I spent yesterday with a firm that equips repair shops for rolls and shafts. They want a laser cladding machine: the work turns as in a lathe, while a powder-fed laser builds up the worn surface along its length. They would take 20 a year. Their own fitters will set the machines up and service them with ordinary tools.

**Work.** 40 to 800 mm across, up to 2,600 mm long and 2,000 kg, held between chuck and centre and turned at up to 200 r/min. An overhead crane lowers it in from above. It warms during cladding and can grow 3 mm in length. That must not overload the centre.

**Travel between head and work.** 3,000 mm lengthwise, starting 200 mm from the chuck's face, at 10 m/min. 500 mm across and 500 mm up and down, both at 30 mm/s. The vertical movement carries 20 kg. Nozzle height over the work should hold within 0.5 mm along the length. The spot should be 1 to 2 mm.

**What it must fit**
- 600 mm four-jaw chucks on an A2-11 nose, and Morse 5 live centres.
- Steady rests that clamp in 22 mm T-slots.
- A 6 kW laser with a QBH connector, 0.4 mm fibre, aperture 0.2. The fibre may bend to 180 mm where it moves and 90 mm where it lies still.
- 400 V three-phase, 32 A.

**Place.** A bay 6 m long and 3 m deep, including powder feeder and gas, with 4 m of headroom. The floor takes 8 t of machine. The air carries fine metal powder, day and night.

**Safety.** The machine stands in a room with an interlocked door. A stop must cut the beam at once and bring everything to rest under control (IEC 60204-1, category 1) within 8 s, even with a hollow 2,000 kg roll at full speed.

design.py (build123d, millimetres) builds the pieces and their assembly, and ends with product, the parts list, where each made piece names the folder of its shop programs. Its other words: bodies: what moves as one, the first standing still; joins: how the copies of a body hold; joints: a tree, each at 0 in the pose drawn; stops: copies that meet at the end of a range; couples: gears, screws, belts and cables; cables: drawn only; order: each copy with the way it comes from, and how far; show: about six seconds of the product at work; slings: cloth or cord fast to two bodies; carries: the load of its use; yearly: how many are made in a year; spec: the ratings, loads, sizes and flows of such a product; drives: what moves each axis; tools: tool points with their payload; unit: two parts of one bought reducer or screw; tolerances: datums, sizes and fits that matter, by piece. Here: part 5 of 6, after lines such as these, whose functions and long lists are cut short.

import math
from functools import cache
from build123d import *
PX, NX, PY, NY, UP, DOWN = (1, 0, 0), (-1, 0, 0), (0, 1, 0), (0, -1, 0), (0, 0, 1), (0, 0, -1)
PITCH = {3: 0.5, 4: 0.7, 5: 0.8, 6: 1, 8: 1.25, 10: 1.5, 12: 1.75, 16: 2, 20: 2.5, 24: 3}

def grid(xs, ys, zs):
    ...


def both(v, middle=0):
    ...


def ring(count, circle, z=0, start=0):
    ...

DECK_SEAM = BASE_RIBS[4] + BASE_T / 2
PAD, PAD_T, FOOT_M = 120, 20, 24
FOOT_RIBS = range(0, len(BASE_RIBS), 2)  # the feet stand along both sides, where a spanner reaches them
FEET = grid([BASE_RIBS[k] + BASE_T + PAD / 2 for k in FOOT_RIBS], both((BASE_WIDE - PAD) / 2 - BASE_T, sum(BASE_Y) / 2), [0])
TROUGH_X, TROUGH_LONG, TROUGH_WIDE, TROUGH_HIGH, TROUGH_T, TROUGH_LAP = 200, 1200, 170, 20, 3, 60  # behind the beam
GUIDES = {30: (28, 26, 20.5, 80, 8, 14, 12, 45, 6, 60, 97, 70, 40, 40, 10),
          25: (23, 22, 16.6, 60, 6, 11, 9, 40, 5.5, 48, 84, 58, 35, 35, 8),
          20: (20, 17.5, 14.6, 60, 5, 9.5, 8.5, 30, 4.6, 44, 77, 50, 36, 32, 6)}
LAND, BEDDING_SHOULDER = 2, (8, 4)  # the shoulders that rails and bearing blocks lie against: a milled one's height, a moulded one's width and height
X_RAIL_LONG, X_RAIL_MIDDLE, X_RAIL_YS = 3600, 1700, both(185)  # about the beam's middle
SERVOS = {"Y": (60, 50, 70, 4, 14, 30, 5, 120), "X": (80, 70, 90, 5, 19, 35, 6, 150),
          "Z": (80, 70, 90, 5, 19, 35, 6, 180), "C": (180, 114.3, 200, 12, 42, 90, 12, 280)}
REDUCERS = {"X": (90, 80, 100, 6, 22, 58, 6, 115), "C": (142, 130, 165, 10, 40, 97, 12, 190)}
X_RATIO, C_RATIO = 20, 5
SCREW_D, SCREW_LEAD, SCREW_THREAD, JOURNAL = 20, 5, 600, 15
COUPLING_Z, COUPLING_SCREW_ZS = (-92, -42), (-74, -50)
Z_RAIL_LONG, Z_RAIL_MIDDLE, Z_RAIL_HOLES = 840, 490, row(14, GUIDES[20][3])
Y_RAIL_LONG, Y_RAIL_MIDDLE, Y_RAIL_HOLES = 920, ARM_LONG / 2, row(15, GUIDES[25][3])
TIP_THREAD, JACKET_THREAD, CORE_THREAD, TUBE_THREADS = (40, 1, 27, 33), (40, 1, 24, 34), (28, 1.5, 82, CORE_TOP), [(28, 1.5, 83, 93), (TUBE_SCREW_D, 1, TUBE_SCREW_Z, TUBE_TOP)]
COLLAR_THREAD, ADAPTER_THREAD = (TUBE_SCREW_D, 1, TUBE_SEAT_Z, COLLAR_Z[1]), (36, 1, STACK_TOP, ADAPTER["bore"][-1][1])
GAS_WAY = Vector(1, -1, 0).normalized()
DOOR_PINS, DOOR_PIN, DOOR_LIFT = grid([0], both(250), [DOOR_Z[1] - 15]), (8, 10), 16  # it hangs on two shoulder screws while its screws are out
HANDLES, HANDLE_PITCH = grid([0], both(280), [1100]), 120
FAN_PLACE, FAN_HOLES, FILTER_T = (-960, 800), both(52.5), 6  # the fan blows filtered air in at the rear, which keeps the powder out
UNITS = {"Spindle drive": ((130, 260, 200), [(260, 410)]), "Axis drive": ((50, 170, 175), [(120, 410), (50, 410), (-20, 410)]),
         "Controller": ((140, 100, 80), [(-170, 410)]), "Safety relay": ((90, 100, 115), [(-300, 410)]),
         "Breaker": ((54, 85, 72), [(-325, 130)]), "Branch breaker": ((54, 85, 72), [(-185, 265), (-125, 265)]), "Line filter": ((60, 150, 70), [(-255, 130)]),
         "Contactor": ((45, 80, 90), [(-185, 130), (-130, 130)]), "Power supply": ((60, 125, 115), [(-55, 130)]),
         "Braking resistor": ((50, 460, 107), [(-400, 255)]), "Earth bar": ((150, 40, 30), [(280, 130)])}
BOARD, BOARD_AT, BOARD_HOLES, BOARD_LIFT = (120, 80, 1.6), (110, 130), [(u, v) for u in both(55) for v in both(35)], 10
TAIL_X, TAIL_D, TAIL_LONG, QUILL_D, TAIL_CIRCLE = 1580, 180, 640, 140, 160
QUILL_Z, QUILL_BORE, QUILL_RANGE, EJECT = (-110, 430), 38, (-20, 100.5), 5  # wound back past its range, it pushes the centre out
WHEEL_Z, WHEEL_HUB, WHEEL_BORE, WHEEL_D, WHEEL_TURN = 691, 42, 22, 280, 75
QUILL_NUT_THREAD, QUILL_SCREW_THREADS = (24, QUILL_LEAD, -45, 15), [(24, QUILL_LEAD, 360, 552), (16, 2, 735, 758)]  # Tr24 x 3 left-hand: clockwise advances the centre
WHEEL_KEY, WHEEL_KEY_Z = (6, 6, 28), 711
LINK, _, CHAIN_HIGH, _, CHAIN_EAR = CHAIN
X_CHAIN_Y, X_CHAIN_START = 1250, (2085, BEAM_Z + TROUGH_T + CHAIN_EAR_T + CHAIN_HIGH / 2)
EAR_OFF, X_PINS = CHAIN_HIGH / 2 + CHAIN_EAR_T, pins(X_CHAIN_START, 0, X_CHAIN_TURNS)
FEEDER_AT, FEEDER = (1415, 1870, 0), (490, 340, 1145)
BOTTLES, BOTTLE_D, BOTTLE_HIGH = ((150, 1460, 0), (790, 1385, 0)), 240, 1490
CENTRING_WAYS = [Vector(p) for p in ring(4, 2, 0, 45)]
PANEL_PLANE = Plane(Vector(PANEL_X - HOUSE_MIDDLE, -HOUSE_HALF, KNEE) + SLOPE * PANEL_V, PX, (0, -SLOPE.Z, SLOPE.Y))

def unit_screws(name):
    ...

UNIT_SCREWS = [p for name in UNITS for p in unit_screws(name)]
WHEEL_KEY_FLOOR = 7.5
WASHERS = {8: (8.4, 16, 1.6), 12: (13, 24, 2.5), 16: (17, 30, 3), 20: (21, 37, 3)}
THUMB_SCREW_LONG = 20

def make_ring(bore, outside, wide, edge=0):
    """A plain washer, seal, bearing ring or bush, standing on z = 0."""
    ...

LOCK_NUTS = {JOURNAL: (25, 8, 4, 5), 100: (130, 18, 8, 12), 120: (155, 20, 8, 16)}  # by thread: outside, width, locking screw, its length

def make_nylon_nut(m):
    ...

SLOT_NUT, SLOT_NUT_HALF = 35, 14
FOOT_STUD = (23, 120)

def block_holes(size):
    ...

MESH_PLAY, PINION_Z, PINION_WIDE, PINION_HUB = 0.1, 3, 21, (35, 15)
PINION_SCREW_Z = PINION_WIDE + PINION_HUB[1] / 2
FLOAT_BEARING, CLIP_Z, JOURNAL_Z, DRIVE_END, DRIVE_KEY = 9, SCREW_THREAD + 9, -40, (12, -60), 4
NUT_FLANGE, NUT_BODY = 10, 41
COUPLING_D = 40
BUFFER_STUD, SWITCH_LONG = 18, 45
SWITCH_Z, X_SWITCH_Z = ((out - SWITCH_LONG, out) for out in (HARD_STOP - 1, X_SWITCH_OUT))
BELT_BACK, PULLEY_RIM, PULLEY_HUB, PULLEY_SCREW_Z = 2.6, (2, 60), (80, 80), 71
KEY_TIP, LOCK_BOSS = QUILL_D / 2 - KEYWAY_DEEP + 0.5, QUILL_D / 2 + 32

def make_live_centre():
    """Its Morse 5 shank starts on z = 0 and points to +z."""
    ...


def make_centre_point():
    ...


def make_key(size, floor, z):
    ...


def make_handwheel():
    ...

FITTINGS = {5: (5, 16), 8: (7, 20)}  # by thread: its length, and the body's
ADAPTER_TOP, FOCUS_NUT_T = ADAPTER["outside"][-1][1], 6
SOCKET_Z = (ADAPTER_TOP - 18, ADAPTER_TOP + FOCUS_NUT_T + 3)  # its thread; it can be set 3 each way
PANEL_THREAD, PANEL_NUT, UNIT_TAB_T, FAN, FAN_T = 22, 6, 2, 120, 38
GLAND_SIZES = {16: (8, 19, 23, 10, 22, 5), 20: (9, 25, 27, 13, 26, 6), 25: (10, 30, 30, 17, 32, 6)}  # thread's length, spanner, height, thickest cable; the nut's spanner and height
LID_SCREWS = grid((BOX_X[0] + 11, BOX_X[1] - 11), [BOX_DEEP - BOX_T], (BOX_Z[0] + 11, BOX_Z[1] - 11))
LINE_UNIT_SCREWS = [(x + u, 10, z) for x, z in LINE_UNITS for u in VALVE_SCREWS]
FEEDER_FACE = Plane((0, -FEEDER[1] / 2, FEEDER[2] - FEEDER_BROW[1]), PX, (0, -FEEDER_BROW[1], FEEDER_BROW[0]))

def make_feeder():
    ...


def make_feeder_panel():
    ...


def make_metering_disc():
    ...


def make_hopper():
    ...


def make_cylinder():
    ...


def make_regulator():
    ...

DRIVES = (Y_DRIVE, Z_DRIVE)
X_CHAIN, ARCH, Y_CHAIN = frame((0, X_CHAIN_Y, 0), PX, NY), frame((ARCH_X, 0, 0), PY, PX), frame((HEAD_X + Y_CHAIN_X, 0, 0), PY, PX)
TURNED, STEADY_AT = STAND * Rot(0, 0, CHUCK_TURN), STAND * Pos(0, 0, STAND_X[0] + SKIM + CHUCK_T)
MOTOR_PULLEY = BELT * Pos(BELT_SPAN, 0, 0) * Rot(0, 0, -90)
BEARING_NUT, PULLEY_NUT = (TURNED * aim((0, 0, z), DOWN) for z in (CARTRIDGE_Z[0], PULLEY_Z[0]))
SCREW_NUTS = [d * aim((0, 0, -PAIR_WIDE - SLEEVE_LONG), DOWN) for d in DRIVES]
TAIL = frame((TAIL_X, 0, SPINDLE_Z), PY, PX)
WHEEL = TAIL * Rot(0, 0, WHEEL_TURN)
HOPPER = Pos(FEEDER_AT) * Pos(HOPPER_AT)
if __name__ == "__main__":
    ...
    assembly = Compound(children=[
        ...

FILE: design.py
        WHEEL * make_key(WHEEL_KEY, WHEEL_KEY_FLOOR, WHEEL_KEY_Z),  # Wheel key-1
        WHEEL * Pos(0, 0, WHEEL_Z) * make_handwheel(),  # Handwheel-1
        WHEEL * Pos(0, 0, WHEEL_Z + WHEEL_HUB) * make_ring(*WASHERS[16]),  # Wheel washer-1
        WHEEL * Pos(0, 0, WHEEL_Z + WHEEL_HUB + WASHERS[16][2]) * make_nylon_nut(16),  # Wheel nut-1
        TAIL * Pos(0, 0, QUILL_Z[0]) * make_live_centre(),  # Live centre-1
        TAIL * Pos(0, 0, QUILL_Z[0]) * make_centre_point(),  # Centre point-1
        # Powder feeder and gas
        Pos(FEEDER_AT) * make_feeder(),  # Feeder-1
        Pos(FEEDER_AT) * FEEDER_FACE.location * make_feeder_panel(),  # Feeder panel-1
        HOPPER * make_metering_disc(),  # Metering disc-1
        HOPPER * make_hopper(),  # Hopper-1
        Pos(BOTTLES[0]) * make_cylinder(),  # Shield gas cylinder-1
        Pos(BOTTLES[0]) * Pos(0, 0, BOTTLE_HIGH) * make_regulator(),  # Shield gas regulator-1
        Pos(BOTTLES[1]) * make_cylinder(),  # Carrier gas cylinder-1
        Pos(BOTTLES[1]) * Pos(0, 0, BOTTLE_HIGH) * make_regulator(),  # Carrier gas regulator-1
    ])


# ==== What the pieces are

STEEL, SHEET, C45, ALLOY, STAINLESS, BEARING_STEEL = "mild steel S235", "steel DC01", "steel C45", "aluminium 6061-T6", "stainless steel 304", "bearing steel"
WHITE, BLUE, BLACK, GREY, ZINC, GROUND = "#ecebf2 paint", "#0b47a8 paint", "black paint", "grey plastic", "zinc steel", "ground steel"
FRAME, POST_STEEL, ANODISED = (STEEL, WHITE), (STEEL, ZINC), (ALLOY, "anodised aluminium")


def bought(name, material, finish, grams, threads=()):
    return {"bought": name, "material": material, "finish": finish, "grams": grams, **({"threads": list(threads)} if threads else {})}


def male(d, low, high, pitch=None):
    return [{"male": True, "d": d, "pitch": pitch or PITCH[d], "from": [0, 0, low], "to": [0, 0, high]}]


def female(d, points, way, depth, pitch=None):
    return [{"male": False, "d": d, "pitch": pitch or PITCH[d], "from": list(p), "to": list(Vector(p) + Vector(way) * depth)} for p in points]


GUIDE = {size: f"profile rail and carriage {size}, standard, {long} long, {load} kN" for size, long, load in ((30, X_RAIL_LONG, 38.7), (25, Y_RAIL_LONG, 26.5), (20, Z_RAIL_LONG, 17.8))}
SERVO = {"X": "servo motor 400 V 0.75 kW, 2.4 N m, 3000 rpm, with absolute encoder", "Y": "servo motor 400 V 0.4 kW, 1.27 N m, 3000 rpm, with absolute encoder",
         "Z": "servo motor 400 V 0.75 kW, 2.4 N m, 3000 rpm, with absolute encoder and 24 V brake", "C": "servo motor 400 V 7.5 kW, 48 N m, 2000 rpm, with absolute encoder"}
REDUCER = {"X": f"planetary reducer 90, {X_RATIO}:1, 140 N m", "C": f"planetary reducer 142, {C_RATIO}:1, 650 N m"}
BALL_SCREW = "ball screw 2005 with flange nut, 600 of thread, 15.2 kN"
PAIR, THRUST = "angular contact bearing pair 7202 DB, 15 x 35 x 22", "axial ball bearing 51105"
TAPER = ("taper roller bearing 32026, 130 x 200 x 45", "taper roller bearing 32024, 120 x 180 x 38")
CHUCK, CENTRE = "four-jaw independent chuck 600, ISO 702-1 A2-11", "heavy live centre, 60 degrees, Morse 5"
CABLE_BOX, TOWER_LAMP = "steel enclosure 450 x 600 x 180 with terminal strip and hose couplings", "signal tower 60, three lamps, 24 V 6 W"
POWDER_FEEDER, GAS = "disc powder feeder, 4 l, 230 V 150 W", ("argon cylinder 50 l with regulator", "nitrogen cylinder 50 l with regulator")
FIBRE_SOCKET = "QBH fibre socket with lock nut and the cable's water-cooled connector, 6 kW, M36 x 1"
RUBBER_BUFFER = bought("rubber buffer 20 x 20 with stud M6 x 18", "rubber", "black rubber", 15, male(6, -BUFFER_STUD, 0))
STOP_POST = bought("male-female hexagon standoff M6 x 15 + 10", "brass", "brass", 10, male(6, -10, 0))
LIMIT_SWITCH = bought("inductive switch M12 x 1 x 45, 10 mm range on any metal, normally closed, 24 V", "brass", "nickel", 30, male(12, SWITCH_Z[0], 0, 1))
PANEL_RING = bought("lock nut M22 x 1.5", "PA6", "black plastic", 3, female(PANEL_THREAD, [(0, 0, 0)], UP, PANEL_NUT, 1.5))


def bedding(grams):
    return bought("steel-filled epoxy resin, poured as bedding", "resin", "grey plastic", grams)


def guide_block(size, grams):
    return bought(GUIDE[size], BEARING_STEEL, GROUND, grams, female(GUIDES[size][4], block_holes(size), DOWN, GUIDES[size][14]))


def reducer(axis, grams):
    (_, _, circle, m, _, _, _, long), motor = REDUCERS[axis], SERVOS[axis]
    return bought(REDUCER[axis], "aluminium", "aluminium", grams, female(m, ring(4, circle, 0, 45), DOWN, 2.5 * m) + female(motor[3], ring(4, motor[2], -long, 45), UP, 2.6 * motor[3]))


def lock_nut(bore, pitch, grams):
    outside, wide, m, _ = LOCK_NUTS[bore]
    threads = female(bore, [(0, 0, 0)], UP, wide, pitch) + female(m, [(outside / 2, 0, wide / 2)], NX, (outside - bore) / 2)
    return bought(f"bearing nut M{bore} x {pitch}, {outside} x {wide}, tapped for a locking screw", "steel", "blackened steel", grams, threads)


def locking_screw(bore, grams):
    _, _, m, long = LOCK_NUTS[bore]
    return bought(f"set screw with brass tip M{m} x {long}", "steel", "blackened steel", grams, male(m, -long, 0))


def coupling(axis):
    threads = [t for d, z in zip((SERVOS[axis][4], DRIVE_END[0]), COUPLING_SCREW_ZS) for t in female(5, [(0, COUPLING_D / 2, z)], NY, (COUPLING_D - d) / 2)]
    return bought(f"jaw coupling 40 x 50, bores {SERVOS[axis][4]} and {DRIVE_END[0]} with keyways, 10 N m", "aluminium", "aluminium", 130, threads)


def fitting(m, hose):
    return bought(f"push-in fitting M{m} for {hose} mm hose, with sealing ring", "brass", "nickel", m, male(m, -FITTINGS[m][0], 0))


def gland(m):
    return bought(f"cable gland M{m} x 1.5, cable to {GLAND_SIZES[m][3]} mm, nylon", "PA6", "black plastic", m, male(m, -GLAND_SIZES[m][0], 0, 1.5))


def gland_nut(m):
    return bought(f"lock nut M{m} x 1.5, nylon", "PA6", "black plastic", 3, female(m, [(0, 0, 0)], UP, GLAND_SIZES[m][5], 1.5))


def panel_part(name, finish, grams):
    return bought(name, "PC", finish, grams, male(PANEL_THREAD, -14, 0, 1.5))


MADE = {
    FRAME: ["Base side", "Base end", "Base rib", "Left deck", "Right deck", "Foot pad", "Foot gusset", "Bed wall", "Bed rib", "Bed plate", "Column seat", "Column flange", "Box wall",
        "Column wall", "Beam bottom", "Front web", "Rear web", "Diaphragm", "Beam end", "Beam top", "Trough arm", "Trough", "Anchor trough", "Stand foot", "Front wall",
        "Rear wall", "Stand side", "Stand lid", "Jack bar", "Left wall", "Right wall", "Panel plate", "Bulkhead", "Riser foot", "Riser web", "Riser rib", "Riser top", "Tail sole",
        "Tail saddle", "Tail cheek", "Tension pad", "Lifting eye"],
    (STEEL, "grey steel"): ["Inner spacer", "Edge spacer", "Inner strip", "Edge strip"],
    (STAINLESS, "stainless steel"): ["Powder pan", "Beam tube"],
    (STEEL, BLACK): ["End plate", "Nose stay"],
    (STEEL, "blackened steel"): ["Stop block", "Striker"],
    POST_STEEL: ["Carriage", "Bellows frame", "Post foot", "Chain post", "Chain shelf", "Tension plate", "Chain bracket"],
    ANODISED: ["Nut post", "Arm tube", "Arm cap", "Arm nose", "Fixed block", "Floating block", "Nut housing", "Y motor plate", "Z motor plate", "Block carrier", "Ram",
        "Nozzle collar", "Glass drawer", "Chain bed", "Hatch cover", "Slot cover", "Bellows foot", "Bellows yoke"],
    (C45, "blackened steel"): ["Bearing cap", "Steady ring", "Front cap", "Rear cap", "Quill"],
    (C45, "bright steel"): ["Bearing sleeve", "Cartridge", "Quill screw"],
    (SHEET, "zinc steel"): ["Coupling guard", "Hose stirrup"],
    (SHEET, BLUE): ["Shroud side", "Shroud front"],
    (ALLOY, "black paint"): ["Head block", "Lens barrel", "Drawer housing", "Fibre adapter"],
    (ALLOY, "blackened aluminium"): ["Lens spacer"],
    ("copper", "copper"): ["Nozzle core", "Nozzle jacket", "Nozzle tip"],
    ("alloy steel 42CrMo4", GROUND): ["Spindle"],
    (SHEET, WHITE): ["Front skin", "Rear skin", "Roof", "Door"],
    ("FR4", "green"): ["Relay board"],
    (SHEET, "bright steel"): ["Sole shim"],
    ("structural steel S355", WHITE): ["Tail barrel"],
    ("phosphor bronze", "bronze"): ["Quill nut", "Tail bush"],
    (C45, WHITE): ["Tail cap"],
}
STANDARD = {"Foot nut": "ISO4032 M24", "Strip screw": "ISO10642 M12x60", "Column bolt": "ISO4017 M20x50", "End plate screw": "ISO7380 M6x16",
            "Cable box screw": "ISO7380 M8x10", "Lid screw": "ISO7380 M5x12", "Valve screw": "ISO4762 M4x10", "X rail screw": "ISO4762 M8x35",
            "Rack screw": "ISO4762 M6x35", "Stop screw": "ISO7380 M8x40", "X block screw": "ISO4762 M8x30", "Striker screw": "ISO4762 M8x30",
            "X reducer screw": "ISO4762 M6x30", "X servo screw": "ISO4762 M5x20", "Pinion screw": "ISO4026 M5x6", "Bellows frame screw": "ISO10642 M5x12",
            "Post screw": "ISO4762 M8x30", "Trough ear screw": "ISO4762 M5x12", "Trough ear nut": "ISO4032 M5", "Shelf ear screw": "ISO4762 M5x12",
            "Arch ear screw": "ISO4762 M5x12", "Ram ear screw": "ISO4762 M5x12", "Y block screw": "ISO4762 M6x25", "Nut post screw": "ISO4762 M8x90",
            "Y rail screw": "ISO4762 M6x25", "Y drive screw": "ISO4762 M8x30", "Arm cap screw": "ISO7380 M5x12", "Nose screw": "ISO10642 M8x25",
            "Stay screw": "ISO4762 M8x16", "Arm box screw": "ISO4762 M4x12", "Floating bearing outer": "BEARING 6002", "Floating bearing inner": "BEARING 6002",
            "Bearing cap screw": "ISO4762 M4x16", "Ball nut screw": "ISO4762 M6x20", "Coupling screw": "ISO4026 M5x10", "Guard screw": "ISO7380 M4x6",
            "Y servo screw": "ISO4762 M4x16", "Z servo screw": "ISO4762 M5x20", "Carrier screw": "ISO4762 M5x80", "Z nut screw": "ISO4762 M8x30",
            "Z rail screw": "ISO4762 M5x20", "Z drive screw": "ISO4762 M8x45", "Shroud screw": "ISO7380 M4x10", "Head screw": "ISO4762 M8x45",
            "Barrel screw": "ISO4762 M5x110", "Collar screw": "ISO4762 M5x20", "Splitter screw": "ISO4762 M4x16", "Stand washer": "ISO7089 M20",
            "Stand bolt": "ISO4017 M20x60", "Cartridge screw": "ISO4762 M12x50", "Steady screw": "ISO4762 M10x30", "Front cap screw": "ISO10642 M6x30",
            "Rear cap screw": "ISO4762 M8x50", "Pulley screw": "ISO4026 M8x20", "Tension washer": "ISO7089 M12", "Tension bolt": "ISO4017 M12x45",
            "Spindle reducer screw": "ISO4762 M10x40", "Spindle servo screw": "ISO4762 M12x40", "Chuck bolt": "ISO4762 M20x130", "Housing screw": "ISO4762 M8x12",
            "Door screw": "ISO7380 M5x8", "Fan screw": "ISO7380 M4x16", "Touch panel screw": "ISO7380 M4x12", "Unit screw": "ISO4762 M4x6",
            "Earth screw": "ISO4762 M5x10", "Board screw": "ISO7380 M3x6", "Riser washer": "ISO7089 M20", "Riser bolt": "ISO4017 M20x60", "Sole washer": "ISO7089 M16",
            "Sole bolt": "ISO4017 M16x45", "Quill nut screw": "ISO4762 M8x25", "Tail cap screw": "ISO4762 M8x30", "Wheel washer": "ISO7089 M16",
            "Wheel nut": "ISO7040 M16", "Column jack screw": "ISO4026 M16x30", "Column dowel": "ISO2338 16x50", "Stirrup screw": "ISO7380 M5x8",
            "Chain bed screw": "ISO4762 M5x25", "Bracket screw": "ISO4762 M5x16", "Bracket ear screw": "ISO4762 M5x16", "Bracket ear nut": "ISO4032 M5",
            "Hatch screw": "ISO7380 M4x12", "Bellows foot screw": "ISO7380 M4x12", "Bellows yoke screw": "ISO7380 M4x12", "Head dowel": "ISO2338 8x24",
            "Drawer housing screw": "ISO4762 M4x40", "Centring screw": "ISO4026 M5x20", "Belt jack screw": "ISO4017 M10x50", "Door pin nut": "ISO4032 M6",
            "Handle screw": "ISO7380 M5x10", "Sole dowel": "ISO2338 12x40", "Ejector pin": "ISO2338 12x140", "X block washer": "ISO7089 M8"}
BOUGHT = {
    "Levelling foot": bought("levelling foot 120, M24 x 100, 40 kN", "steel", ZINC, 1300, male(FOOT_M, *FOOT_STUD)),
    "Slot nut": bought("T-slot nut DIN 508 M20 x 22", "steel", "blackened steel", 150, female(20, [(0, 0, SLOT_NUT_HALF)], DOWN, 2 * SLOT_NUT_HALF)),
    "Tenon": bought("fixture key for a T-slot 22, ground h6, with shank 16", "hardened steel", GROUND, 88),
    "Bed bedding": bedding(26000),
    "Column bedding": bedding(1700),
    "Rail bedding": bedding(1200),
    "Rack bedding": bedding(910),
    "Cable box": bought(CABLE_BOX, "steel", WHITE, 12000, female(4, LINE_UNIT_SCREWS, NY, 9) + female(5, LID_SCREWS, NY, 14)),
    "Cable box lid": bought(CABLE_BOX, "steel", WHITE, 4200),
    "Gas valve": bought("solenoid valve 2/2, 24 V 5 W, 10 bar", "brass", "brass", 300),
    "Pressure switch": bought("in-line gas pressure switch, 0.5 to 8 bar, 24 V", "brass", "brass", 200),
    "Flow switch": bought("in-line water flow switch, 0.5 to 5 l/min, 24 V", "brass", "brass", 250),
    "X rail": bought(GUIDE[30], BEARING_STEEL, GROUND, 16100),
    "Rack": bought("rack, module 2, 24 x 24, hardened, butted to 3140", "hardened steel", "blackened steel", 12600),
    "X buffer": RUBBER_BUFFER,
    "X hard stop": STOP_POST,
    "X limit switch": bought("inductive switch M12 x 1 x 45, flush, 2 mm range, normally closed, 24 V", "brass", "nickel", 30, male(12, X_SWITCH_Z[0], 0, 1)),
    "X block": guide_block(30, 880),
    "X reducer": reducer("X", 3400),
    "X reducer input": bought(REDUCER["X"], "steel", GROUND, 330),
    "X reducer output": bought(REDUCER["X"], "steel", GROUND, 310),
    "X servo": bought(SERVO["X"], "aluminium", BLACK, 2200),
    "X servo rotor": bought(SERVO["X"], "steel", GROUND, 700),
    "Pinion": bought("spur pinion, module 2, 20 teeth, bore 22 with keyway, hardened", "hardened steel", "blackened steel", 200, female(5, [(0, PINION_HUB[0] / 2, PINION_SCREW_Z)], NY, 6.5)),
    "Left bellows": bought("way cover bellows 550 x 60, 80 folds 26 deep, hook-and-loop ends", "fabric", "black fabric", 1900),
    "Right bellows": bought("way cover bellows 550 x 60, 84 folds 26 deep, hook-and-loop ends", "fabric", "black fabric", 2000),
    "X chain": bought("cable chain 84 x 30, pitch 55, R 265, 52 links, end brackets with tie combs", "PA6", "black plastic", 3500),
    "Arch chain": bought("cable chain 84 x 30, pitch 55, R 200, 43 links, end brackets with tie combs", "PA6", "black plastic", 2900),
    "Y chain": bought("cable chain 30 x 16, pitch 30, R 95, 20 links, end brackets with tie combs", "PA6", "black plastic", 220),
    "Arm gland": gland(20),
    "Y block": guide_block(25, 510),
    "Y rail": bought(GUIDE[25], BEARING_STEEL, GROUND, 2950),
    "Arm box": bought("junction box 80 x 90 x 100 with terminals, 24 V", "PC", "black plastic", 300),
    "Fixed bearing outer": bought(PAIR, BEARING_STEEL, GROUND, 60),
    "Fixed bearing inner": bought(PAIR, BEARING_STEEL, GROUND, 35),
    "Circlip": bought("circlip DIN 471 for a shaft of 15", "spring steel", "blackened steel", 0.7),
    "Screw lock nut": lock_nut(JOURNAL, 1, 17),
    "Small locking screw": locking_screw(JOURNAL, 0.4),
    "Ball screw": bought(BALL_SCREW, BEARING_STEEL, "bright steel", 1444, male(SCREW_D, 0, SCREW_THREAD, SCREW_LEAD) + male(JOURNAL, JOURNAL_Z, JOURNAL_Z + 12, 1)),
    "Ball nut": bought(BALL_SCREW, BEARING_STEEL, "grey steel", 338, female(SCREW_D, [(0, 0, -NUT_FLANGE)], UP, NUT_FLANGE + NUT_BODY, SCREW_LEAD)),
    "Buffer": RUBBER_BUFFER,
    "Hard stop": STOP_POST,
    "Limit switch": LIMIT_SWITCH,
    "Y coupling": coupling("Y"),
    "Z coupling": coupling("Z"),
    "Y servo": bought(SERVO["Y"], "aluminium", BLACK, 1000),
    "Y servo rotor": bought(SERVO["Y"], "steel", GROUND, 350),
    "Z servo": bought(SERVO["Z"], "aluminium", BLACK, 2900),
    "Z servo rotor": bought(SERVO["Z"], "steel", GROUND, 750),
    "Z block": guide_block(20, 300),
    "Z rail": bought(GUIDE[20], BEARING_STEEL, GROUND, 1860),
    "Z bellows": bought("way cover bellows 248 x 93, 19 folds 20 deep, hook-and-loop ends", "fabric", "#d4d4d8 fabric", 260),
    "Fibre socket": bought(FIBRE_SOCKET, "stainless steel", "stainless steel", 900, male(36, *SOCKET_Z, ADAPTER_THREAD[1])),
    "Focus nut": bought(FIBRE_SOCKET, "stainless steel", "stainless steel", 38, female(36, [(0, 0, 0)], UP, FOCUS_NUT_T, ADAPTER_THREAD[1])),
    "Glass seal": bought("lip face seal 44 x 50.5 x 4.5, FKM, PTFE-coated", "rubber", "black rubber", 3),
    "Drawer screw": bought("knurled thumb screw M4 x 20, with collar, head 16 x 9.5", "stainless steel 303", "stainless steel", 9.3, male(4, -THUMB_SCREW_LONG, 0)),
    "Cover glass": bought("fused silica window 50 x 2, coated for 1070 nm", "glass", "clear", 9),
    "Focusing lens": bought("fused silica lens 50, f 400, coated for 1070 nm", "glass", "clear", 15),
    "Collimating lens": bought("fused silica lens 50, f 100, coated for 1070 nm", "glass", "clear", 22),
    "Lens seat": bought("flat seal 44 x 50 x 1.2, FKM", "rubber", "black rubber", 1),
    "Nozzle fitting": fitting(5, 4),
    "Gas fitting": fitting(5, 6),
    "Water fitting": fitting(8, 8),
    "Nozzle water fitting": fitting(8, 4),
    "Powder splitter": bought("powder splitter, 6 into 3 x 4", "stainless steel", "stainless steel", 300),
    "Front cup": bought(TAPER[0], BEARING_STEEL, GROUND, 1450),
    "Front cone": bought(TAPER[0], BEARING_STEEL, GROUND, 3550),
    "Rear cup": bought(TAPER[1], BEARING_STEEL, GROUND, 1030),
    "Rear cone": bought(TAPER[1], BEARING_STEEL, GROUND, 2270),
    "Front seal": bought("rotary shaft seal 150 x 180 x 12, type A, NBR", "rubber", "black rubber", 170),
    "Rear seal": bought("rotary shaft seal 110 x 130 x 12, type A, NBR", "rubber", "black rubber", 90),
    "Bearing nut": lock_nut(120, 2, 1080),
    "Bearing locking screw": locking_screw(120, 5),
    "Pulley key": bought("parallel key DIN 6885 A 20 x 12 x 56", "steel", "bright steel", 97),
    "Spindle pulley": bought("timing pulley HTD 14M-55, 64 teeth, bore 105 with keyway 20", "steel", "blackened steel", 15000),
    "Pulley nut": lock_nut(100, 2, 700),
    "Pulley locking screw": locking_screw(100, 4),
    "Belt": {**bought("timing belt HTD 1400-14M-55", "rubber", "black rubber", 780), "flexible": True},
    "Motor pulley": bought("timing pulley HTD 14M-55, 32 teeth, bore 40 with keyway", "steel", "blackened steel", 6700, female(8, [(0, PULLEY_HUB[0] / 2, PULLEY_SCREW_Z)], NY, 20)),
    "Spindle reducer": reducer("C", 15000),
    "Spindle reducer input": bought(REDUCER["C"], "steel", GROUND, 1130),
    "Spindle reducer output": bought(REDUCER["C"], "steel", GROUND, 1730),
    "Spindle servo": bought(SERVO["C"], "aluminium", BLACK, 32000),
    "Spindle servo rotor": bought(SERVO["C"], "steel", GROUND, 7000),
    "Chuck": bought(CHUCK, "cast iron", "#6e6e72 paint", 190000),

    "Jaw": bought(CHUCK, "hardened steel", "blackened steel", 5900),
    "Shaft on show": {**bought("customer's shaft 70 x 1375", "steel", "#5c5c68 paint", 41500), "prop": True},
    "Door pin": bought("shoulder screw 8 x 10, M6, ISO 7379, 12.9", "alloy steel 12.9", "blackened steel", 11.1, male(6, -11, -2.6)),
    "Door handle": bought("bow handle 120 x 45, tapped M5", "aluminium", "anodised aluminium", 70, female(5, grid(both(HANDLE_PITCH / 2), [0], [0]), UP, 12)),
    "Fan": bought("fan 120 x 38, 24 V 6 W", "PBT", "black plastic", 290, female(4, grid(FAN_HOLES, FAN_HOLES, [0]), UP, 12)),
    "Fan filter": bought("filter cassette 120 with G3 mat", "ABS", "black plastic", 30),
    "Touch panel": bought("touch panel 15 inch, 24 V 20 W", "ABS", "#27307a plastic", 2800),
    "Push button": panel_part("push button 22, 24 V 2 A", "black plastic", 45),
    "Lit button": panel_part("lit reset button 22, 24 V 2 A", "#2a2ae0 plastic", 55),
    "Stop button": panel_part("emergency stop button 22, two contacts, 24 V 6 A", "#c0281e plastic", 70),
    "Button nut": PANEL_RING,
    "Gland": gland(20),
    "Earth gland": gland(16),
    "Mains gland": gland(25),
    "Isolator": panel_part("isolator switch, three poles, 400 V 32 A", "#c0281e plastic", 180),
    "Gland nut": gland_nut(20),
    "Earth gland nut": gland_nut(16),
    "Mains gland nut": gland_nut(25),
    "Isolator nut": PANEL_RING,
    "Tower base": panel_part(TOWER_LAMP, "black plastic", 90),
    "Green lamp": bought(TOWER_LAMP, "PC", "#20d070 plastic", 50),
    "Amber lamp": bought(TOWER_LAMP, "PC", "#a87a20 plastic", 50),
    "Red lamp": bought(TOWER_LAMP, "PC", "#8c2a22 plastic", 50),
    "Tower nut": PANEL_RING,
    "Spindle drive": bought("servo drive 400 V, 7.5 kW, 26 A, 65 A peak, quick stop, safe torque off", "ABS", GREY, 5500),
    "Axis drive": bought("servo drive 400 V, 1 kW, 3.5 A, 10 A peak, quick stop, safe torque off, brake output", "ABS", GREY, 1300),
    "Controller": bought("motion controller, four axes, 16 inputs, 16 outputs, two of 0 to 10 V, 24 V 12 W", "ABS", GREY, 600),
    "Safety relay": bought("safety relay, two inputs of two channels, monitored reset, force-guided contacts, instant and 8 s delayed, 24 V 5 W", "ABS", "#e0c020 plastic", 600),
    "Breaker": bought("circuit breaker, three poles, 400 V 32 A", "PA6", GREY, 380),
    "Branch breaker": bought("circuit breaker, three poles, 400 V 10 A", "PA6", GREY, 350),
    "Line filter": bought("line filter, three phases, 400 V 36 A", "steel", ZINC, 1200),
    "Contactor": bought("contactor, three poles, 400 V 32 A, with mirror contact, coil 24 V", "PA6", GREY, 530),
    "Power supply": bought("power supply 400 V to 24 V 10 A", "aluminium", "aluminium", 1000),
    "Braking resistor": bought("braking resistor 25 ohm 1500 W with thermal switch", "aluminium", "aluminium", 4500),
    "Earth bar": bought("earth terminal bar, 12 ways, 6 mm2", "brass", "brass", 400),
    "Earth lug": bought("bare ring terminal 6 mm2, M5", "copper, tinned", "tin", 2),
    "Earth lock washer": bought("spring lock washer M5, DIN 127 B", "spring steel", ZINC, 0.4),
    "Standoff": bought("hexagon spacer M3 x 10, male and female", "brass", "brass", 2, male(3, -5, 0) + female(3, [(0, 0, BOARD_LIFT)], DOWN, 7)),
    "Key screw": bought("set screw with dog point ISO 4028 M16 x 30", "hardened steel", "blackened steel", 38, male(16, 8, 30)),
    "Quill wiper": bought("wiper ring 140 x 150 x 7, metal-cased, NBR", "rubber", "black rubber", 45),
    "Grease nipple": bought("grease nipple M6, DIN 71412 A, straight", "zinc steel", ZINC, 3.1, male(6, -5.5, 0)),
    "Lock lever": bought("clamping lever with brass-tipped stud M12 x 32", "steel", "black plastic", 200, male(12, 0, LOCK_BOSS - QUILL_D / 2)),
    "Thrust bearing shaft washer": bought(THRUST, BEARING_STEEL, GROUND, 30),
    "Thrust bearing seat washer": bought(THRUST, BEARING_STEEL, GROUND, 30),
    "Pressure washer": bought("tempered heavy washer DIN 6340 M24, 25 x 60 x 8", "hardened steel", "blackened steel", 147),
    "Disc spring": bought("disc spring DIN 2093 A, 50 x 25.4 x 3, free height 4.1, 12000 N", "spring steel", "blackened steel", 34),
    "Wheel key": bought("parallel key DIN 6885 A 6 x 6 x 28", "steel", "bright steel", 7),
    "Handwheel": bought("spoked handwheel 280, bore 22 with keyway and handle", "cast iron", "chrome", 4700),
    "Live centre": bought(CENTRE, "hardened steel", "blackened steel", 13000),
    "Centre point": bought(CENTRE, "hardened steel", GROUND, 2300),
    "Feeder": bought(POWDER_FEEDER, "steel", BLUE, 42000),
    "Feeder panel": bought(POWDER_FEEDER, "ABS", "black plastic", 800),
    "Metering disc": bought(POWDER_FEEDER, "aluminium", "aluminium", 6000),
    "Hopper": bought(POWDER_FEEDER, "acrylic", "clear", 1000),
    "Shield gas cylinder": bought(GAS[0], "steel", "#565a60 paint", 58000),
    "Shield gas regulator": bought(GAS[0], "brass", "chrome", 1800),
    "Carrier gas cylinder": bought(GAS[1], "steel", BLACK, 58000),
    "Carrier gas regulator": bought(GAS[1], "brass", "chrome", 1800),
}
COPIES = {"Base side": 2, "Base end": 2, "Base rib": 9, "Foot pad": 10, "Levelling foot": 10, "Foot nut": 10, "Bed wall": 2, "Bed rib": 9, "Inner spacer": 2,
          "Edge spacer": 2, "Inner strip": 2, "Edge strip": 2, "Strip screw": 60, "Slot nut": 10, "Column seat": 2, "Column flange": 2, "Column bolt": 16,
          "Column wall": 7, "Diaphragm": 8, "Beam end": 2, "End plate": 2, "End plate screw": 8, "Trough arm": 4, "Trough": 2, "Cable box screw": 4, "Lid screw": 4,
          "Valve screw": 6, "X rail": 2, "X rail screw": 90, "Rack screw": 25, "Stop block": 2, "Stop screw": 4, "X buffer": 2, "X hard stop": 2, "X limit switch": 2,
          "X block": 4, "X block screw": 16, "Striker screw": 2, "X reducer screw": 4, "X servo screw": 4, "Bellows frame": 2, "Bellows frame screw": 8, "Post screw": 4,
          "Trough ear screw": 2, "Trough ear nut": 2, "Shelf ear screw": 2, "Arch ear screw": 2, "Ram ear screw": 2, "Y block": 4, "X block washer": 16,
          "Y block screw": 16, "Nut post screw": 2, "Y rail": 2, "Y rail screw": 30, "Y drive screw": 6, "Arm cap screw": 4, "Nose screw": 6, "Stay screw": 4,
          "Arm box screw": 2, "Fixed block": 2, "Floating block": 2, "Fixed bearing outer": 2, "Fixed bearing inner": 2, "Floating bearing outer": 2,
          "Floating bearing inner": 2, "Circlip": 2, "Bearing cap": 2, "Bearing cap screw": 8, "Bearing sleeve": 2, "Screw lock nut": 2, "Small locking screw": 2,
          "Ball screw": 2, "Ball nut": 2, "Nut housing": 2, "Ball nut screw": 12, "Buffer": 4, "Hard stop": 2, "Limit switch": 4, "Coupling screw": 4, "Guard screw": 4,
          "Y servo screw": 4, "Z servo screw": 4, "Block carrier": 2, "Z block": 4, "Carrier screw": 16, "Z nut screw": 2, "Z rail": 2, "Z rail screw": 28,
          "Z drive screw": 6, "Shroud side": 2, "Shroud screw": 8, "Head screw": 4, "Barrel screw": 4, "Lens seat": 4, "Lens spacer": 2, "Collar screw": 4,
          "Nozzle fitting": 5, "Water fitting": 2, "Nozzle water fitting": 2, "Splitter screw": 2, "Stand side": 2, "Stand washer": 6, "Stand bolt": 6,
          "Cartridge screw": 8, "Steady screw": 4, "Front cap screw": 4, "Rear cap screw": 6, "Tension washer": 4, "Tension bolt": 4, "Spindle reducer screw": 4,
          "Spindle servo screw": 4, "Jaw": 4, "Chuck bolt": 4, "Housing screw": 8, "Door screw": 10, "Fan screw": 4, "Touch panel screw": 4, "Push button": 5,
          "Button nut": 7, "Gland": 7, "Gland nut": 7, "Axis drive": 3, "Branch breaker": 2, "Contactor": 2, "Unit screw": 30, "Earth lug": 4, "Standoff": 4,
          "Board screw": 4, "Riser foot": 2, "Riser web": 2, "Riser rib": 6, "Riser washer": 4, "Riser bolt": 4, "Sole washer": 4, "Sole bolt": 4, "Tail saddle": 2,
          "Tail cheek": 2, "Quill nut screw": 4, "Disc spring": 11, "Tail cap screw": 6, "Foot gusset": 10, "Tenon": 4, "Column bedding": 2, "Column jack screw": 8,
          "Column dowel": 4, "Rail bedding": 2, "Stirrup screw": 2, "Chain bed screw": 4, "Bracket screw": 2, "Bracket ear screw": 2, "Bracket ear nut": 2, "Arm gland": 2,
          "Hatch screw": 4, "Coupling guard": 2, "Bellows foot screw": 2, "Bellows yoke screw": 2, "Head dowel": 2, "Drawer housing screw": 4, "Centring screw": 4,
          "Belt jack screw": 2, "Door pin": 2, "Door pin nut": 2, "Door handle": 2, "Handle screw": 4, "Earth lock washer": 4, "Earth screw": 4, "Sole dowel": 2,
          "Grease nipple": 2, "Tension pad": 2, "Lifting eye": 2}

# Threads by which two made pieces screw together
THREADS = {name: [{"male": outside, "d": d, "pitch": pitch, "from": [0, 0, low], "to": [0, 0, high]} for d, pitch, low, high in threads] for name, outside, threads in (
    ("Nozzle tip", True, [TIP_THREAD]), ("Nozzle jacket", False, [JACKET_THREAD]), ("Nozzle core", False, [CORE_THREAD]), ("Beam tube", True, TUBE_THREADS),
    ("Nozzle collar", False, [COLLAR_THREAD]), ("Quill screw", True, QUILL_SCREW_THREADS), ("Quill nut", False, [QUILL_NUT_THREAD]))}
PIECES = {name: {"folder": name.lower().replace(" ", "_"), "material": material, "finish": finish, **({"threads": THREADS[name]} if name in THREADS else {})}
          for (material, finish), names in MADE.items() for name in names}
PIECES |= {name: {"bought": standard} for name, standard in STANDARD.items()} | BOUGHT


def each(*names):
    """All copies of these pieces; a name with its number stands for that copy alone."""
    return [copy for name in names for copy in ([f"{name}-{k + 1}" for k in range(COPIES.get(name, 1))] if name in PIECES else [name])]


def half(k, *names):
    """The first (0) or second (1) half of each piece's copies: Y or Z, left or right, front or rear."""
    return [copy for name in names for copy in each(name)[k * COPIES[name] // 2:(k + 1) * COPIES[name] // 2]]


DRIVE_MOUNTS = ("Fixed block", "Floating block", "Fixed bearing outer", "Floating bearing outer", "Bearing cap", "Bearing cap screw", "Buffer", "Hard stop", "Limit switch",
                "Coupling guard", "Guard screw")
BODIES = {
    "frame": each("Left deck"),
    "carriage": [*each("X block", "Carriage", "X block washer", "X block screw", "Striker", "Striker screw", "X reducer", "X reducer screw", "X servo", "X servo screw", "Bellows frame",
        "Bellows frame screw", "Left bellows", "Right bellows", "Post foot", "Post screw", "Chain post", "Chain shelf", "Arch chain", "Shelf ear screw", "Arch ear screw",
        "Y block", "Y block screw", "Nut post", "Nut post screw", "Hose stirrup", "Stirrup screw", "Chain bed", "Chain bed screw", "Y chain",
        "Earth lug-4", "Earth lock washer-4", "Earth screw-4"), *half(0, "Ball nut", "Nut housing", "Ball nut screw")],
    "X rotor": [*each("X reducer input", "X servo rotor")],
    "X pinion": [*each("X reducer output", "Pinion", "Pinion screw")],
    "ram": [*each("Ram ear screw", "Z motor plate", "Z servo", "Z servo screw", "Ram", "Z rail", "Z rail screw", "Z drive screw", "Bellows foot", "Bellows foot screw",
        "Z bellows", "Shroud side", "Shroud front", "Shroud screw", "Head block", "Head screw", "Head dowel", "Lens barrel", "Fibre adapter", "Barrel screw",
        "Fibre socket", "Focus nut", "Focusing lens", "Collimating lens", "Lens seat", "Lens spacer", "Drawer housing", "Drawer housing screw", "Nozzle collar",
        "Collar screw", "Centring screw", "Beam tube", "Nozzle core", "Nozzle jacket", "Nozzle tip", "Nozzle fitting", "Gas fitting", "Water fitting",
        "Nozzle water fitting", "Powder splitter", "Splitter screw"), *half(1, *DRIVE_MOUNTS)],
    "drawer": [*each("Glass drawer", "Cover glass", "Glass seal")],
    "drawer screw": [*each("Drawer screw")],
    "arm": [*each("Arm tube", "Y rail", "Y rail screw", "Y drive screw", "Slot cover", "Hatch cover", "Hatch screw", "Arm cap", "Arm cap screw", "Arm nose", "Nose screw",
        "Nose stay", "Stay screw", "Arm box", "Arm box screw", "Chain bracket", "Bracket screw", "Bracket ear screw", "Bracket ear nut", "Arm gland", "Y motor plate",
        "Y servo", "Y servo screw", "Block carrier", "Z block", "Carrier screw", "Z nut screw", "Bellows yoke", "Bellows yoke screw"), *half(0, *DRIVE_MOUNTS),
        *half(1, "Ball nut", "Nut housing", "Ball nut screw")],
    "Y screw": [*half(0, "Fixed bearing inner", "Floating bearing inner", "Circlip", "Bearing sleeve", "Screw lock nut", "Small locking screw", "Ball screw",
        "Coupling screw"), *each("Y coupling", "Y servo rotor")],
    "Z screw": [*half(1, "Fixed bearing inner", "Floating bearing inner", "Circlip", "Bearing sleeve", "Screw lock nut", "Small locking screw", "Ball screw",
        "Coupling screw"), *each("Z coupling", "Z servo rotor")],
    "spindle": [*each("Spindle", "Front cone", "Rear cone", "Bearing nut", "Bearing locking screw", "Pulley key", "Spindle pulley", "Pulley nut", "Pulley locking screw",
        "Chuck", "Jaw", "Chuck bolt", "Shaft on show")],
    "C pulley": [*each("Motor pulley", "Pulley screw", "Spindle reducer output")],
    "C rotor": [*each("Spindle reducer input", "Spindle servo rotor")],
    "quill": [*each("Quill", "Quill nut", "Quill nut screw", "Live centre")],
    "lock": [*each("Lock lever")],
    "handwheel": [*each("Quill screw", "Ejector pin", "Thrust bearing shaft washer", "Wheel key", "Handwheel", "Wheel washer", "Wheel nut")],
    "point": [*each("Centre point")],
}


# ==== Joins

def joined(how, firsts, seconds):
    return [[a, b, how] for a in each(*firsts) for b in each(*seconds)]


def paired(how, firsts, seconds):
    return [[a, b, how] for a, b in zip(each(*firsts), each(*seconds))]


LEFT_WALLS, RIGHT_WALLS = each("Box wall") + each("Column wall")[:3], each("Column wall")[3:]
RIBS = each("Base rib")
# Arc welds throughout: fillets on plate, stitches on sheet; base, gantry, spindle box, riser and tailstock are stress-relieved before their seats are made.
# Screws are class 10.9 and, but for the T-bolts and covers, go in with medium thread locker.
WELDS = [*joined("weld", ["Base end", "Base rib", "Left deck", "Right deck"], ["Base side"]), *joined("weld", ["Base end-1", *RIBS[:5], "Right deck"], ["Left deck"]),
         *joined("weld", ["Base end-2", *RIBS[5:]], ["Right deck"]), *paired("weld", ["Foot pad"], [RIBS[k] for k in FOOT_RIBS for _ in range(2)]),
         *paired("weld", ["Foot pad"], ["Foot gusset"]), *paired("weld", ["Foot pad", "Foot gusset"], ["Base side"] * 2 * len(FOOT_RIBS)),
         *paired("weld", ["Foot gusset"], ["Left deck" if x < DECK_SEAM else "Right deck" for x, _, _ in FEET]), *joined("weld", ["Tension pad"], ["Rear wall", "Jack bar"]),
         *joined("weld", ["Bed wall"], ["Left deck", "Right deck", "Bed rib", "Bed plate"]), *paired("weld", ["Column seat"], ["Left deck", "Right deck"]),
         *[join for k, walls in enumerate((LEFT_WALLS, RIGHT_WALLS)) for join in paired("weld", walls, walls[1:] + walls[:1]) + joined("weld", walls, [f"Column flange-{k + 1}", "Beam bottom"])],
         *joined("weld", ["Front web", "Rear web"], ["Beam top", "Beam bottom", "Diaphragm", "Beam end"]), *joined("weld", ["Diaphragm", "Beam end"], ["Beam top"]),
         *joined("weld", ["Trough arm"], ["Beam bottom"]), *paired("weld", ["Trough-1"] * 2 + ["Anchor trough"] * 2 + ["Trough-2"] * 2, [f"Trough arm-{k}" for k in (1, 2, 2, 3, 3, 4)]),
         *paired("weld", ["Post foot", "Chain post"], ["Chain post", "Chain shelf"]), *joined("weld", ["Shroud side"], ["Shroud front"]),
         *joined("weld", ["Front wall", "Rear wall", "Stand side"], ["Stand foot", "Stand lid"]), *joined("weld", ["Front wall", "Rear wall"], ["Stand side"]),
         *joined("weld", ["Front skin", "Rear skin"], ["Left wall", "Right wall", "Roof", "Bulkhead"]), *joined("weld", ["Roof"], ["Left wall", "Right wall", "Bulkhead"]),
         *joined("weld", ["Panel plate"], ["Front skin"]), *joined("weld", ["Riser web", "Riser rib", "Lifting eye"], ["Riser top"]),
         *paired("weld", ["Lifting eye"], ["Riser rib-2", "Riser rib-5"]),
         *[join for k in (0, 1) for join in joined("weld", half(k, "Riser web", "Riser rib"), half(k, "Riser foot")) + joined("weld", half(k, "Riser rib"), half(k, "Riser web"))],
         *joined("weld", ["Tail saddle", "Tail cheek"], ["Tail sole", "Tail barrel"])]
JOINS = [*WELDS, *joined("braze", ["Nozzle jacket"], ["Nozzle core"]), *joined("rests", ["Powder pan"], ["Inner strip", "Edge strip"]),
         *joined("press", ["Front cone", "Rear cone", "Pulley key"], ["Spindle"]), *joined("press", ["Front cup", "Rear cup"], ["Cartridge"]),
         *paired("press", ["Front seal", "Rear seal", "Tail bush", "Wheel key"], ["Front cap", "Rear cap", "Tail cap", "Quill screw"]),
         *paired("press", ["Live centre", "Ejector pin", "Quill wiper", "Glass seal"], ["Quill", "Quill screw", "Tail barrel", "Glass drawer"]),  # the centre's Morse taper holds itself
         *paired("press", ["Tenon"], ["Stand foot"] * 2 + ["Riser foot-1"] * 2), *joined("press", ["Sole dowel"], ["Riser top"]), *joined("press", ["Head dowel"], ["Ram"]),
         *[join for k in (0, 1) for join in joined("press", half(k, "Column dowel"), half(k, "Column seat"))],
         *joined("glue", ["Bed bedding"], ["Bed plate"]), *paired("glue", ["Column bedding"], ["Column seat"]), *joined("glue", ["Rail bedding", "Rack bedding"], ["Beam top"]),
         *paired("snap", ["Circlip"], ["Ball screw"]), *joined("glue", ["Z bellows"], ["Bellows foot", "Bellows yoke"]),
         *paired("glue", ["Left bellows", "Right bellows"], ["End plate"]), *paired("glue", ["Left bellows", "Right bellows"], ["Bellows frame"])]  # hook-and-loop tape, which is peeled to grease the guides


# ==== Order of assembly

def step(way, travel, *names, **more):
    return {"put": each(*names), "from": list(way), "travel": travel, **more}


def one_by_one(way, travel, *names):
    return [step(way, travel, copy) for copy in each(*names)]


def by_path(path, *names):
    return {"put": each(*names), "path": [list(move) for move in path]}


def unit(name, way, travel, *steps):
    """Built aside, then put in as one."""
    return [{"group": name, "steps": list(steps)}, step(way, travel, "@" + name)]


def unit_by_path(name, path, *steps):
    return [{"group": name, "steps": list(steps)}, by_path(path, "@" + name)]


def poured(*names):
    return {"put": each(*names), "in_place": "poured"}


def earth_point(k, way, travel):
    return one_by_one(way, travel, f"Earth lug-{k}", f"Earth lock washer-{k}", f"Earth screw-{k}")


def from_both_sides(way, travel, name):
    return [step(-Vector(way), travel, *half(0, name)), step(way, travel, *half(1, name))]


def screw_drive(k, axis, out, side):
    """The Y (0) or Z (1) drive; out runs along the screw away from the motor, side toward the coupling's screws."""
    back, top, mine = -Vector(out), DRIVES[k].y_axis.direction, lambda *names: half(k, *names)
    (near_buffer, far_buffer), (near_switch, far_switch), (motor_screw, screw_screw) = mine("Buffer"), mine("Limit switch"), mine("Coupling screw")
    return [step(out, 10, *mine("Ball screw", "Ball nut")), step(out, 700, *mine("Nut housing")), step(back, 500, *mine("Ball nut screw")),
            *unit(f"{axis} fixed end", back, 120, step(out, 10, *mine("Fixed block")), step(back, 40, *mine("Fixed bearing outer", "Fixed bearing inner")),
                  step(back, 20, *mine("Bearing cap")), step(back, 30, *mine("Bearing cap screw")), step(out, 60, near_buffer, near_switch)),
            step(back, 60, *mine("Bearing sleeve")), step(back, 60, *mine("Screw lock nut")), step(SCREW_NUTS[k].x_axis.direction, 60, *mine("Small locking screw")),
            step(out, 40, *mine("Floating bearing outer", "Floating bearing inner")), step(out, 20, *mine("Circlip")),
            *unit(f"{axis} floating end", out, 80, step(out, 10, *mine("Floating block")), step(back, 60, far_buffer, far_switch, *mine("Hard stop"))),
            step(back, 60, f"{axis} coupling"), step(side, 60, screw_screw),
            *unit(f"{axis} motor", back, 80, step(out, 10, f"{axis} motor plate"), step(back, 60, f"{axis} servo", f"{axis} servo rotor"), step(back, 220, f"{axis} servo screw")),
            step(side, 60, motor_screw), step(top, 100, *mine("Coupling guard")), step(top, 30, *mine("Guard screw"))]


OUTWARD = PANEL_PLANE.z_dir
BASE_STEPS = [step(UP, 10, "Base side-1"), step(UP, 300, "Base end", "Base rib"), step(PY, 50, "Base side-2"), step(UP, 300, "Foot pad"), step(UP, 300, "Foot gusset"), *one_by_one(UP, 50, "Left deck", "Right deck"),
              step(UP, 200, "Bed wall", "Column seat"), step(UP, 200, "Bed rib"), step(UP, 100, "Bed plate"),
              *[s for foot, nut in zip(each("Levelling foot"), each("Foot nut")) for s in unit(foot.lower(), DOWN, 130, step(UP, 10, foot), step(UP, 130, nut))],
              poured("Bed bedding"), step(UP, 60, "Inner spacer", "Edge spacer"), step(UP, 60, "Inner strip", "Edge strip"), step(UP, 80, "Strip screw"),
              step(NX, 900, *each("Slot nut")[:6]), step(PX, 2200, *each("Slot nut")[6:])]
HEADSTOCK_STEPS = [
    *unit("stand", UP, 200, step(UP, 10, "Stand foot"), step(UP, 800, "Front wall", "Rear wall"), step(UP, 800, "Stand side"), step(UP, 50, "Stand lid"), step(NX, 200, "Tension pad"),
          step(NX, 200, "Jack bar"), step(DOWN, 40, *half(0, "Tenon"))), step(UP, 450, "Belt jack screw"),
    step(UP, 900, "Stand washer"), step(UP, 900, "Stand bolt"),
    step(PX, 750, "Cartridge"), step(PX, 250, "Cartridge screw"), step(NX, 200, "Steady ring"), step(NX, 200, "Steady screw"),
    *unit("spindle", PX, 900, step(PX, 10, "Spindle"), *unit("front cap", NX, 800, step(PX, 10, "Front cap"), step(NX, 40, "Front seal")), step(NX, 800, "Front cone", "Front cup")),
    step(PX, 200, "Front cap screw"), step(NX, 250, "Rear cone", "Rear cup"), step(NX, 200, "Bearing nut"), by_path([BEARING_NUT.x_axis.direction * 25, (-250, 0, 0)], "Bearing locking screw"),
    *unit("rear cap", NX, 200, step(PX, 10, "Rear cap"), step(PX, 60, "Rear seal")), step(NX, 250, "Rear cap screw"),
    step(TURNED.x_axis.direction, 500, "Pulley key"), step(NX, 150, "Spindle pulley"), step(NX, 60, "Pulley nut"), step(PULLEY_NUT.x_axis.direction, 150, "Pulley locking screw"),
    *unit("spindle drive", NX, 700, step(PX, 10, "Spindle reducer", "Spindle reducer input", "Spindle reducer output"), step(PX, 120, "Spindle servo", "Spindle servo rotor"),
          step(PX, 320, "Spindle servo screw"), step(NX, 160, "Tension plate"), step(NX, 160, "Spindle reducer screw"), step(NX, 120, "Motor pulley"), step(MOTOR_PULLEY.y_axis.direction, 150, "Pulley screw")),
    step(NX, 200, "Tension washer"), step(NX, 220, "Tension bolt"), {"put": each("Belt"), "in_place": "wound"}]
RESISTOR_SCREWS = [screw for screw, p in zip(each("Unit screw"), UNIT_SCREWS) if p in unit_screws("Braking resistor")]
HOUSING_STEPS = earth_point(2, UP, 1200) + unit(
    "housing", NX, 1000, step(UP, 10, "Front skin"), step(OUTWARD, 40, "Panel plate"), step(PY, 50, "Bulkhead"), step(PY, 200, "Rear skin"), step(UP, 30, "Roof"), step(PX, 30, "Right wall"), step(NX, 30, "Left wall"),
    step(OUTWARD, 150, "Touch panel", "Push button", "Lit button", "Stop button"), step(OUTWARD, 100, "Touch panel screw"), by_path([OUTWARD * -90, (0, 0, -1500)], "Button nut"),
    step(PY, 100, "Gland", "Earth gland", "Mains gland", "Isolator"), by_path([(0, -90, 0), (0, 0, -1100)], "Gland nut", "Earth gland nut", "Mains gland nut", "Isolator nut"),
    step(UP, 50, "Tower base", "Green lamp", "Amber lamp", "Red lamp"), step(DOWN, 1700, "Tower nut"),
    *[by_path([(-150, 0, 0), (0, -130, 0), (-250, 0, 0)], *names) for names in (["Braking resistor"], RESISTOR_SCREWS)],
    step(NX, 350, *[name for name in UNITS if name != "Braking resistor"], "Standoff"), step(NX, 350, *[screw for screw in each("Unit screw") if screw not in RESISTOR_SCREWS]),
    step(NX, 350, "Relay board"), step(NX, 350, "Board screw"),
    *earth_point(1, NX, 350), *[by_path([(0, -60, 0), (0, 0, -700)], name) for name in ("Fan filter", "Fan")], step(PY, 30, "Fan screw"),
    step(NX, 40, "Door pin"), by_path([(20, 0, 0), (0, 0, -150), (-100, 0, 0)], "Door pin nut")) + [
    *[by_path([(0, 0, 250), (0, way * 170, 0), (-900, 0, 0)], *each("Housing screw")[k::2]) for k, way in enumerate((1, -1))],
    *unit_by_path("door", [(0, 0, DOOR_LIFT), (-80, 0, 0)], step(PX, 10, "Door"), step(NX, 60, "Door handle"), step(PX, 30, "Handle screw")), step(NX, 60, "Door screw")]
GANTRY_STEPS = [poured("Column bedding")] + unit(
    "gantry", UP, 1700, step(UP, 10, "Beam top"), step(DOWN, 280, "Front web", "Rear web"), step(DOWN, 280, "Diaphragm", "Beam end"), step(DOWN, 30, "Beam bottom"),
    *one_by_one(DOWN, 1400, *LEFT_WALLS, *RIGHT_WALLS), step(DOWN, 50, "Column flange"), step(PY, 50, "Trough arm"), *one_by_one(PY, 250, "Trough-1", "Anchor trough", "Trough-2")) + [
    step(UP, 80, "Column jack screw", "Column bolt"), step(UP, 80, "Column dowel"), *earth_point(3, PY, 350),
    step(PY, 350, "Cable box"), step(PY, 350, "Cable box screw", "Gas valve", "Pressure switch", "Flow switch"), step(PY, 350, "Valve screw"), step(PY, 200, "Cable box lid"), step(PY, 200, "Lid screw"),
    poured("Rail bedding", "Rack bedding"), step(UP, 80, "X rail", "Rack"), step(UP, 90, "X rail screw", "Rack screw"), step(PX, 3000, "X block"),
    *[s for k, way in enumerate((PX, NX), 1) for s in unit(f"stop {k}", UP, 80, step(UP, 10, f"Stop block-{k}"), step(way, 60, f"X buffer-{k}", f"X hard stop-{k}"))], step(UP, 90, "Stop screw", "X limit switch"),
    *from_both_sides(PX, 40, "End plate"), *from_both_sides(PX, 40, "End plate screw")]
HEAD_STEPS = unit(
    "head", NY, 200, step(UP, 10, "Head block"), step(DOWN, 30, "Lens barrel"),
    *one_by_one(UP, 220, "Lens seat-1", "Focusing lens", "Lens seat-2", "Lens spacer-1", "Lens seat-3", "Collimating lens", "Lens seat-4", "Lens spacer-2", "Fibre adapter"),
    step(UP, 150, "Barrel screw"), step(UP, 40, "Fibre socket", "Focus nut"), step(DOWN, 30, "Drawer housing"), step(DOWN, 60, "Drawer housing screw"),
    *unit("glass drawer", NY, 100, *one_by_one(UP, 20, "Glass drawer", "Cover glass", "Glass seal")), step(NX, 40, "Drawer screw"), step(GAS_WAY, 40, "Gas fitting"),
    *from_both_sides(NX, 40, "Water fitting"), *from_both_sides(NX, 40, "Nozzle water fitting"), step(DOWN, 30, "Nozzle collar"), step(DOWN, 50, "Collar screw"),
    *[step(way, 50, screw) for way, screw in zip(CENTRING_WAYS, each("Centring screw"))],
    *unit("nozzle", DOWN, 40, step(UP, 10, "Nozzle core"), step(DOWN, 100, "Nozzle jacket"), step(DOWN, 50, "Nozzle tip"), step(UP, 40, "Nozzle fitting"), step(UP, 40, "Beam tube")))
RAM_STEPS = unit(
    "ram", NY, 100, step(UP, 10, "Ram"), step(PY, 50, "Z rail"), step(PY, 60, "Z rail screw"), step(UP, 500, "Z block"), *unit("Z drive", PY, 120, *screw_drive(1, "Z", DOWN, NX)), step(NY, 70, "Z drive screw"),
    step(NY, 40, "Head dowel"), *HEAD_STEPS, step(PY, 150, "Head screw"), step(NY, 200, "Powder splitter"), step(NY, 200, "Splitter screw"),
    step(PY, 80, "Block carrier"), step(PY, 60, "Arm nose"), step(PY, 130, "Carrier screw", "Z nut screw"),
    step(PY, 150, "Bellows foot", "Bellows yoke"), step(DOWN, 400, "Bellows foot screw"), step(DOWN, 600, "Bellows yoke screw"), step(PY, 200, "Z bellows"))
CARRIAGE_STEPS = unit(
    "carriage", UP, 150, step(UP, 10, "Carriage"), step(DOWN, 60, "Striker"), step(UP, 50, "Striker screw"),
    step(UP, 400, "X reducer", "X reducer input", "X reducer output"), step(DOWN, 100, "X reducer screw"), step(UP, 400, "X servo", "X servo rotor"), step(UP, 400, "X servo screw"),
    step(DOWN, 60, "Pinion"), step(NY, 400, "Pinion screw"), step(UP, 500, "Nut post"),
    *unit("arm", UP, 500, step(UP, 10, "Arm tube"), *unit_by_path("Y drive", [(0, 0, 2 * LAND), (0, 1000, 0)], *screw_drive(0, "Y", PY, UP)), step(DOWN, 30, "Slot cover"), step(DOWN, 50, "Y drive screw"),
          step(DOWN, 60, "Y rail"), step(DOWN, 70, "Y rail screw"), step(PY, 700, "Y block"), step(NX, 60, "Hatch cover", "Chain bracket", "Arm gland"), step(NX, 130, "Hatch screw", "Bracket screw")),
    step(DOWN, 130, "Y block screw", "Nut post screw"),
    *unit("post", UP, 600, *one_by_one(UP, 50, "Post foot", "Chain post", "Chain shelf"), step(DOWN, 300, "Hose stirrup"), step(DOWN, 300, "Stirrup screw"), *earth_point(4, DOWN, 300)),
    step(DOWN, 90, "Post screw"), *from_both_sides(PX, 30, "Bellows frame"), *from_both_sides(PX, 30, "Bellows frame screw")) + [
    step(UP, 600, "X block washer"), step(UP, 600, "X block screw"), by_path([(0, 0, 20), (-150, 0, 0)], "Chain bed"), step(NX, 150, "Y chain"), step(UP, 500, "Chain bed screw", "Bracket ear screw"),
    by_path([(0, 0, -30), (-150, 0, 0)], "Bracket ear nut"), *RAM_STEPS, *from_both_sides(PX, 60, "Nose screw"), step(UP, 200, "Nose stay", "Arm box"), step(UP, 300, "Stay screw", "Arm box screw"),
    step(PY, 500, "Arm cap"), step(PY, 500, "Arm cap screw"), step(UP, 150, "Left bellows", "Right bellows"),
    {"put": each("X chain"), "in_place": "threaded"}, step(UP, 100, "Trough ear screw"), step(DOWN, 30, "Trough ear nut"), step(DOWN, 100, "Shelf ear screw"), step(UP, 200, "Arch chain"),
    step(UP, 60, "Arch ear screw"), step(NY, 60, "Ram ear screw"), *unit("shroud", NY, 300, step(UP, 10, "Shroud front"), *from_both_sides(PX, 30, "Shroud side")), *from_both_sides(PX, 40, "Shroud screw")]
TAIL_STEPS = [
    *unit("riser", UP, 100, step(UP, 10, "Riser top"), step(DOWN, 500, "Riser web"), step(DOWN, 500, "Riser rib"), *from_both_sides(PY, 150, "Lifting eye"), step(DOWN, 50, "Riser foot"), step(DOWN, 40, *half(1, "Tenon"))),
    step(UP, 600, "Riser washer"), step(UP, 600, "Riser bolt"), step(UP, 30, "Sole shim"),
    *unit("tailstock", PX, 1800, step(UP, 10, "Tail sole"), step(UP, 60, "Tail saddle"), step(UP, 60, "Tail cheek"), step(UP, 100, "Tail barrel"),
          *unit("quill", PX, 800, step(PX, 10, "Quill"), step(PX, 80, "Quill nut"), step(PX, 60, "Quill nut screw"),
                *unit("feed screw", PX, 400, step(PX, 10, "Quill screw"), step(NX, 40, "Ejector pin"))),
          step(NX, 150, "Quill wiper"), step(PY, 250, "Key screw", "Lock lever", "Grease nipple"), step(PX, 180, "Thrust bearing shaft washer", "Thrust bearing seat washer"), *one_by_one(PX, 180, "Pressure washer", "Disc spring"),
          *unit("tail cap", PX, 150, step(PX, 10, "Tail cap"), step(PX, 80, "Tail bush")), step(PX, 150, "Tail cap screw"), step(WHEEL.x_axis.direction, 120, "Wheel key"),
          *one_by_one(PX, 120, "Handwheel", "Wheel washer", "Wheel nut"), step(NX, 160, "Live centre", "Centre point")),
    step(UP, 250, "Sole washer"), step(UP, 250, "Sole bolt", "Sole dowel")]
ORDER = [*BASE_STEPS, *HEADSTOCK_STEPS, *HOUSING_STEPS, step(PX, 300, "Chuck", "Jaw"), step(PX, 300, "Chuck bolt"), step(UP, 100, "Powder pan"), *GANTRY_STEPS, *CARRIAGE_STEPS,
         step(PX, 4000, "Shaft on show"), *TAIL_STEPS, step(PY, 500, "Feeder", "Feeder panel", "Metering disc", "Hopper"),
         step(PY, 500, "Shield gas cylinder", "Shield gas regulator"), step(PY, 500, "Carrier gas cylinder", "Carrier gas regulator")]


# ==== Cables and hoses

def point(unit, p):
    return (unit * Pos(p)).position


def run(body, corners, radius):
    """Points and directions along a line whose corners are rounded."""
    p = [Vector(c) for c in corners]
    ways, spans = zip(*[((b - a).normalized(), (b - a).length) for a, b in zip(p, p[1:])])
    spans = [span if k in (0, len(spans) - 1) else span / 2 for k, span in enumerate(spans)]
    marks = [(p[0], ways[0])]
    for k in range(1, len(p) - 1):
        cut = min(radius * math.tan(math.radians(ways[k - 1].get_angle(ways[k])) / 2), spans[k - 1], spans[k])
        marks += [(p[k] - ways[k - 1] * cut, ways[k - 1]), (p[k] + ways[k] * cut, ways[k])]
    marks.append((p[-1], ways[-1]))
    return [[body, [round(v, 1) for v in at], [round(v, 3) for v in way]] for k, (at, way) in enumerate(marks) if not k or (at - marks[k - 1][0]).length > 1]


def cable(d, finish, *runs):
    return {"d": d, "finish": finish, "through": [mark for marks in runs for mark in marks]}


def in_chain(chain, line, layer, lane, pitch=LINK):
    """The middle of each link, with its heading."""
    links = [chain * Pos(u, v) * Rot(0, 0, heading) * Pos(pitch / 2, layer, lane) for u, v, heading in line[:-1]]
    return [(link.position, link.x_axis.direction) for link in links]


def marks(places, bodies, change, way=1):
    return [[bodies[k >= change], [round(v, 1) for v in at], [round(way * v, 3) for v in heading]] for k, (at, heading) in enumerate(places) if k % 2 == 0 or k == len(places) - 1]


POWER, FLUIDS = -7, 7  # the chains' two layers
FIBRE_BEND = 100  # where it lies still; 200 in the chains


def to_carriage(layer, lane, corners, radius):
    """From corners that end in the trough, through the X chain; gives the run and its last point."""
    places = in_chain(X_CHAIN, X_PINS, layer, lane)
    return run("frame", [*corners, places[0][0] - Vector(60, 0, 0)], radius) + marks(places, ("frame", "carriage"), 21), places[-1][0] - Vector(30, 0, 0)


def up_the_box(layer, lane, low):
    """Corners from the height low in the cable box, out of its top and into the trough."""
    x, y, z = -20 if layer == POWER else -90, X_CHAIN_Y - lane, X_PINS[0][1] + layer
    return [(x, y - 100, low), (x, y - 100, z), (x + 90, y - 100, z), (TROUGH_X - 20, y, z)]
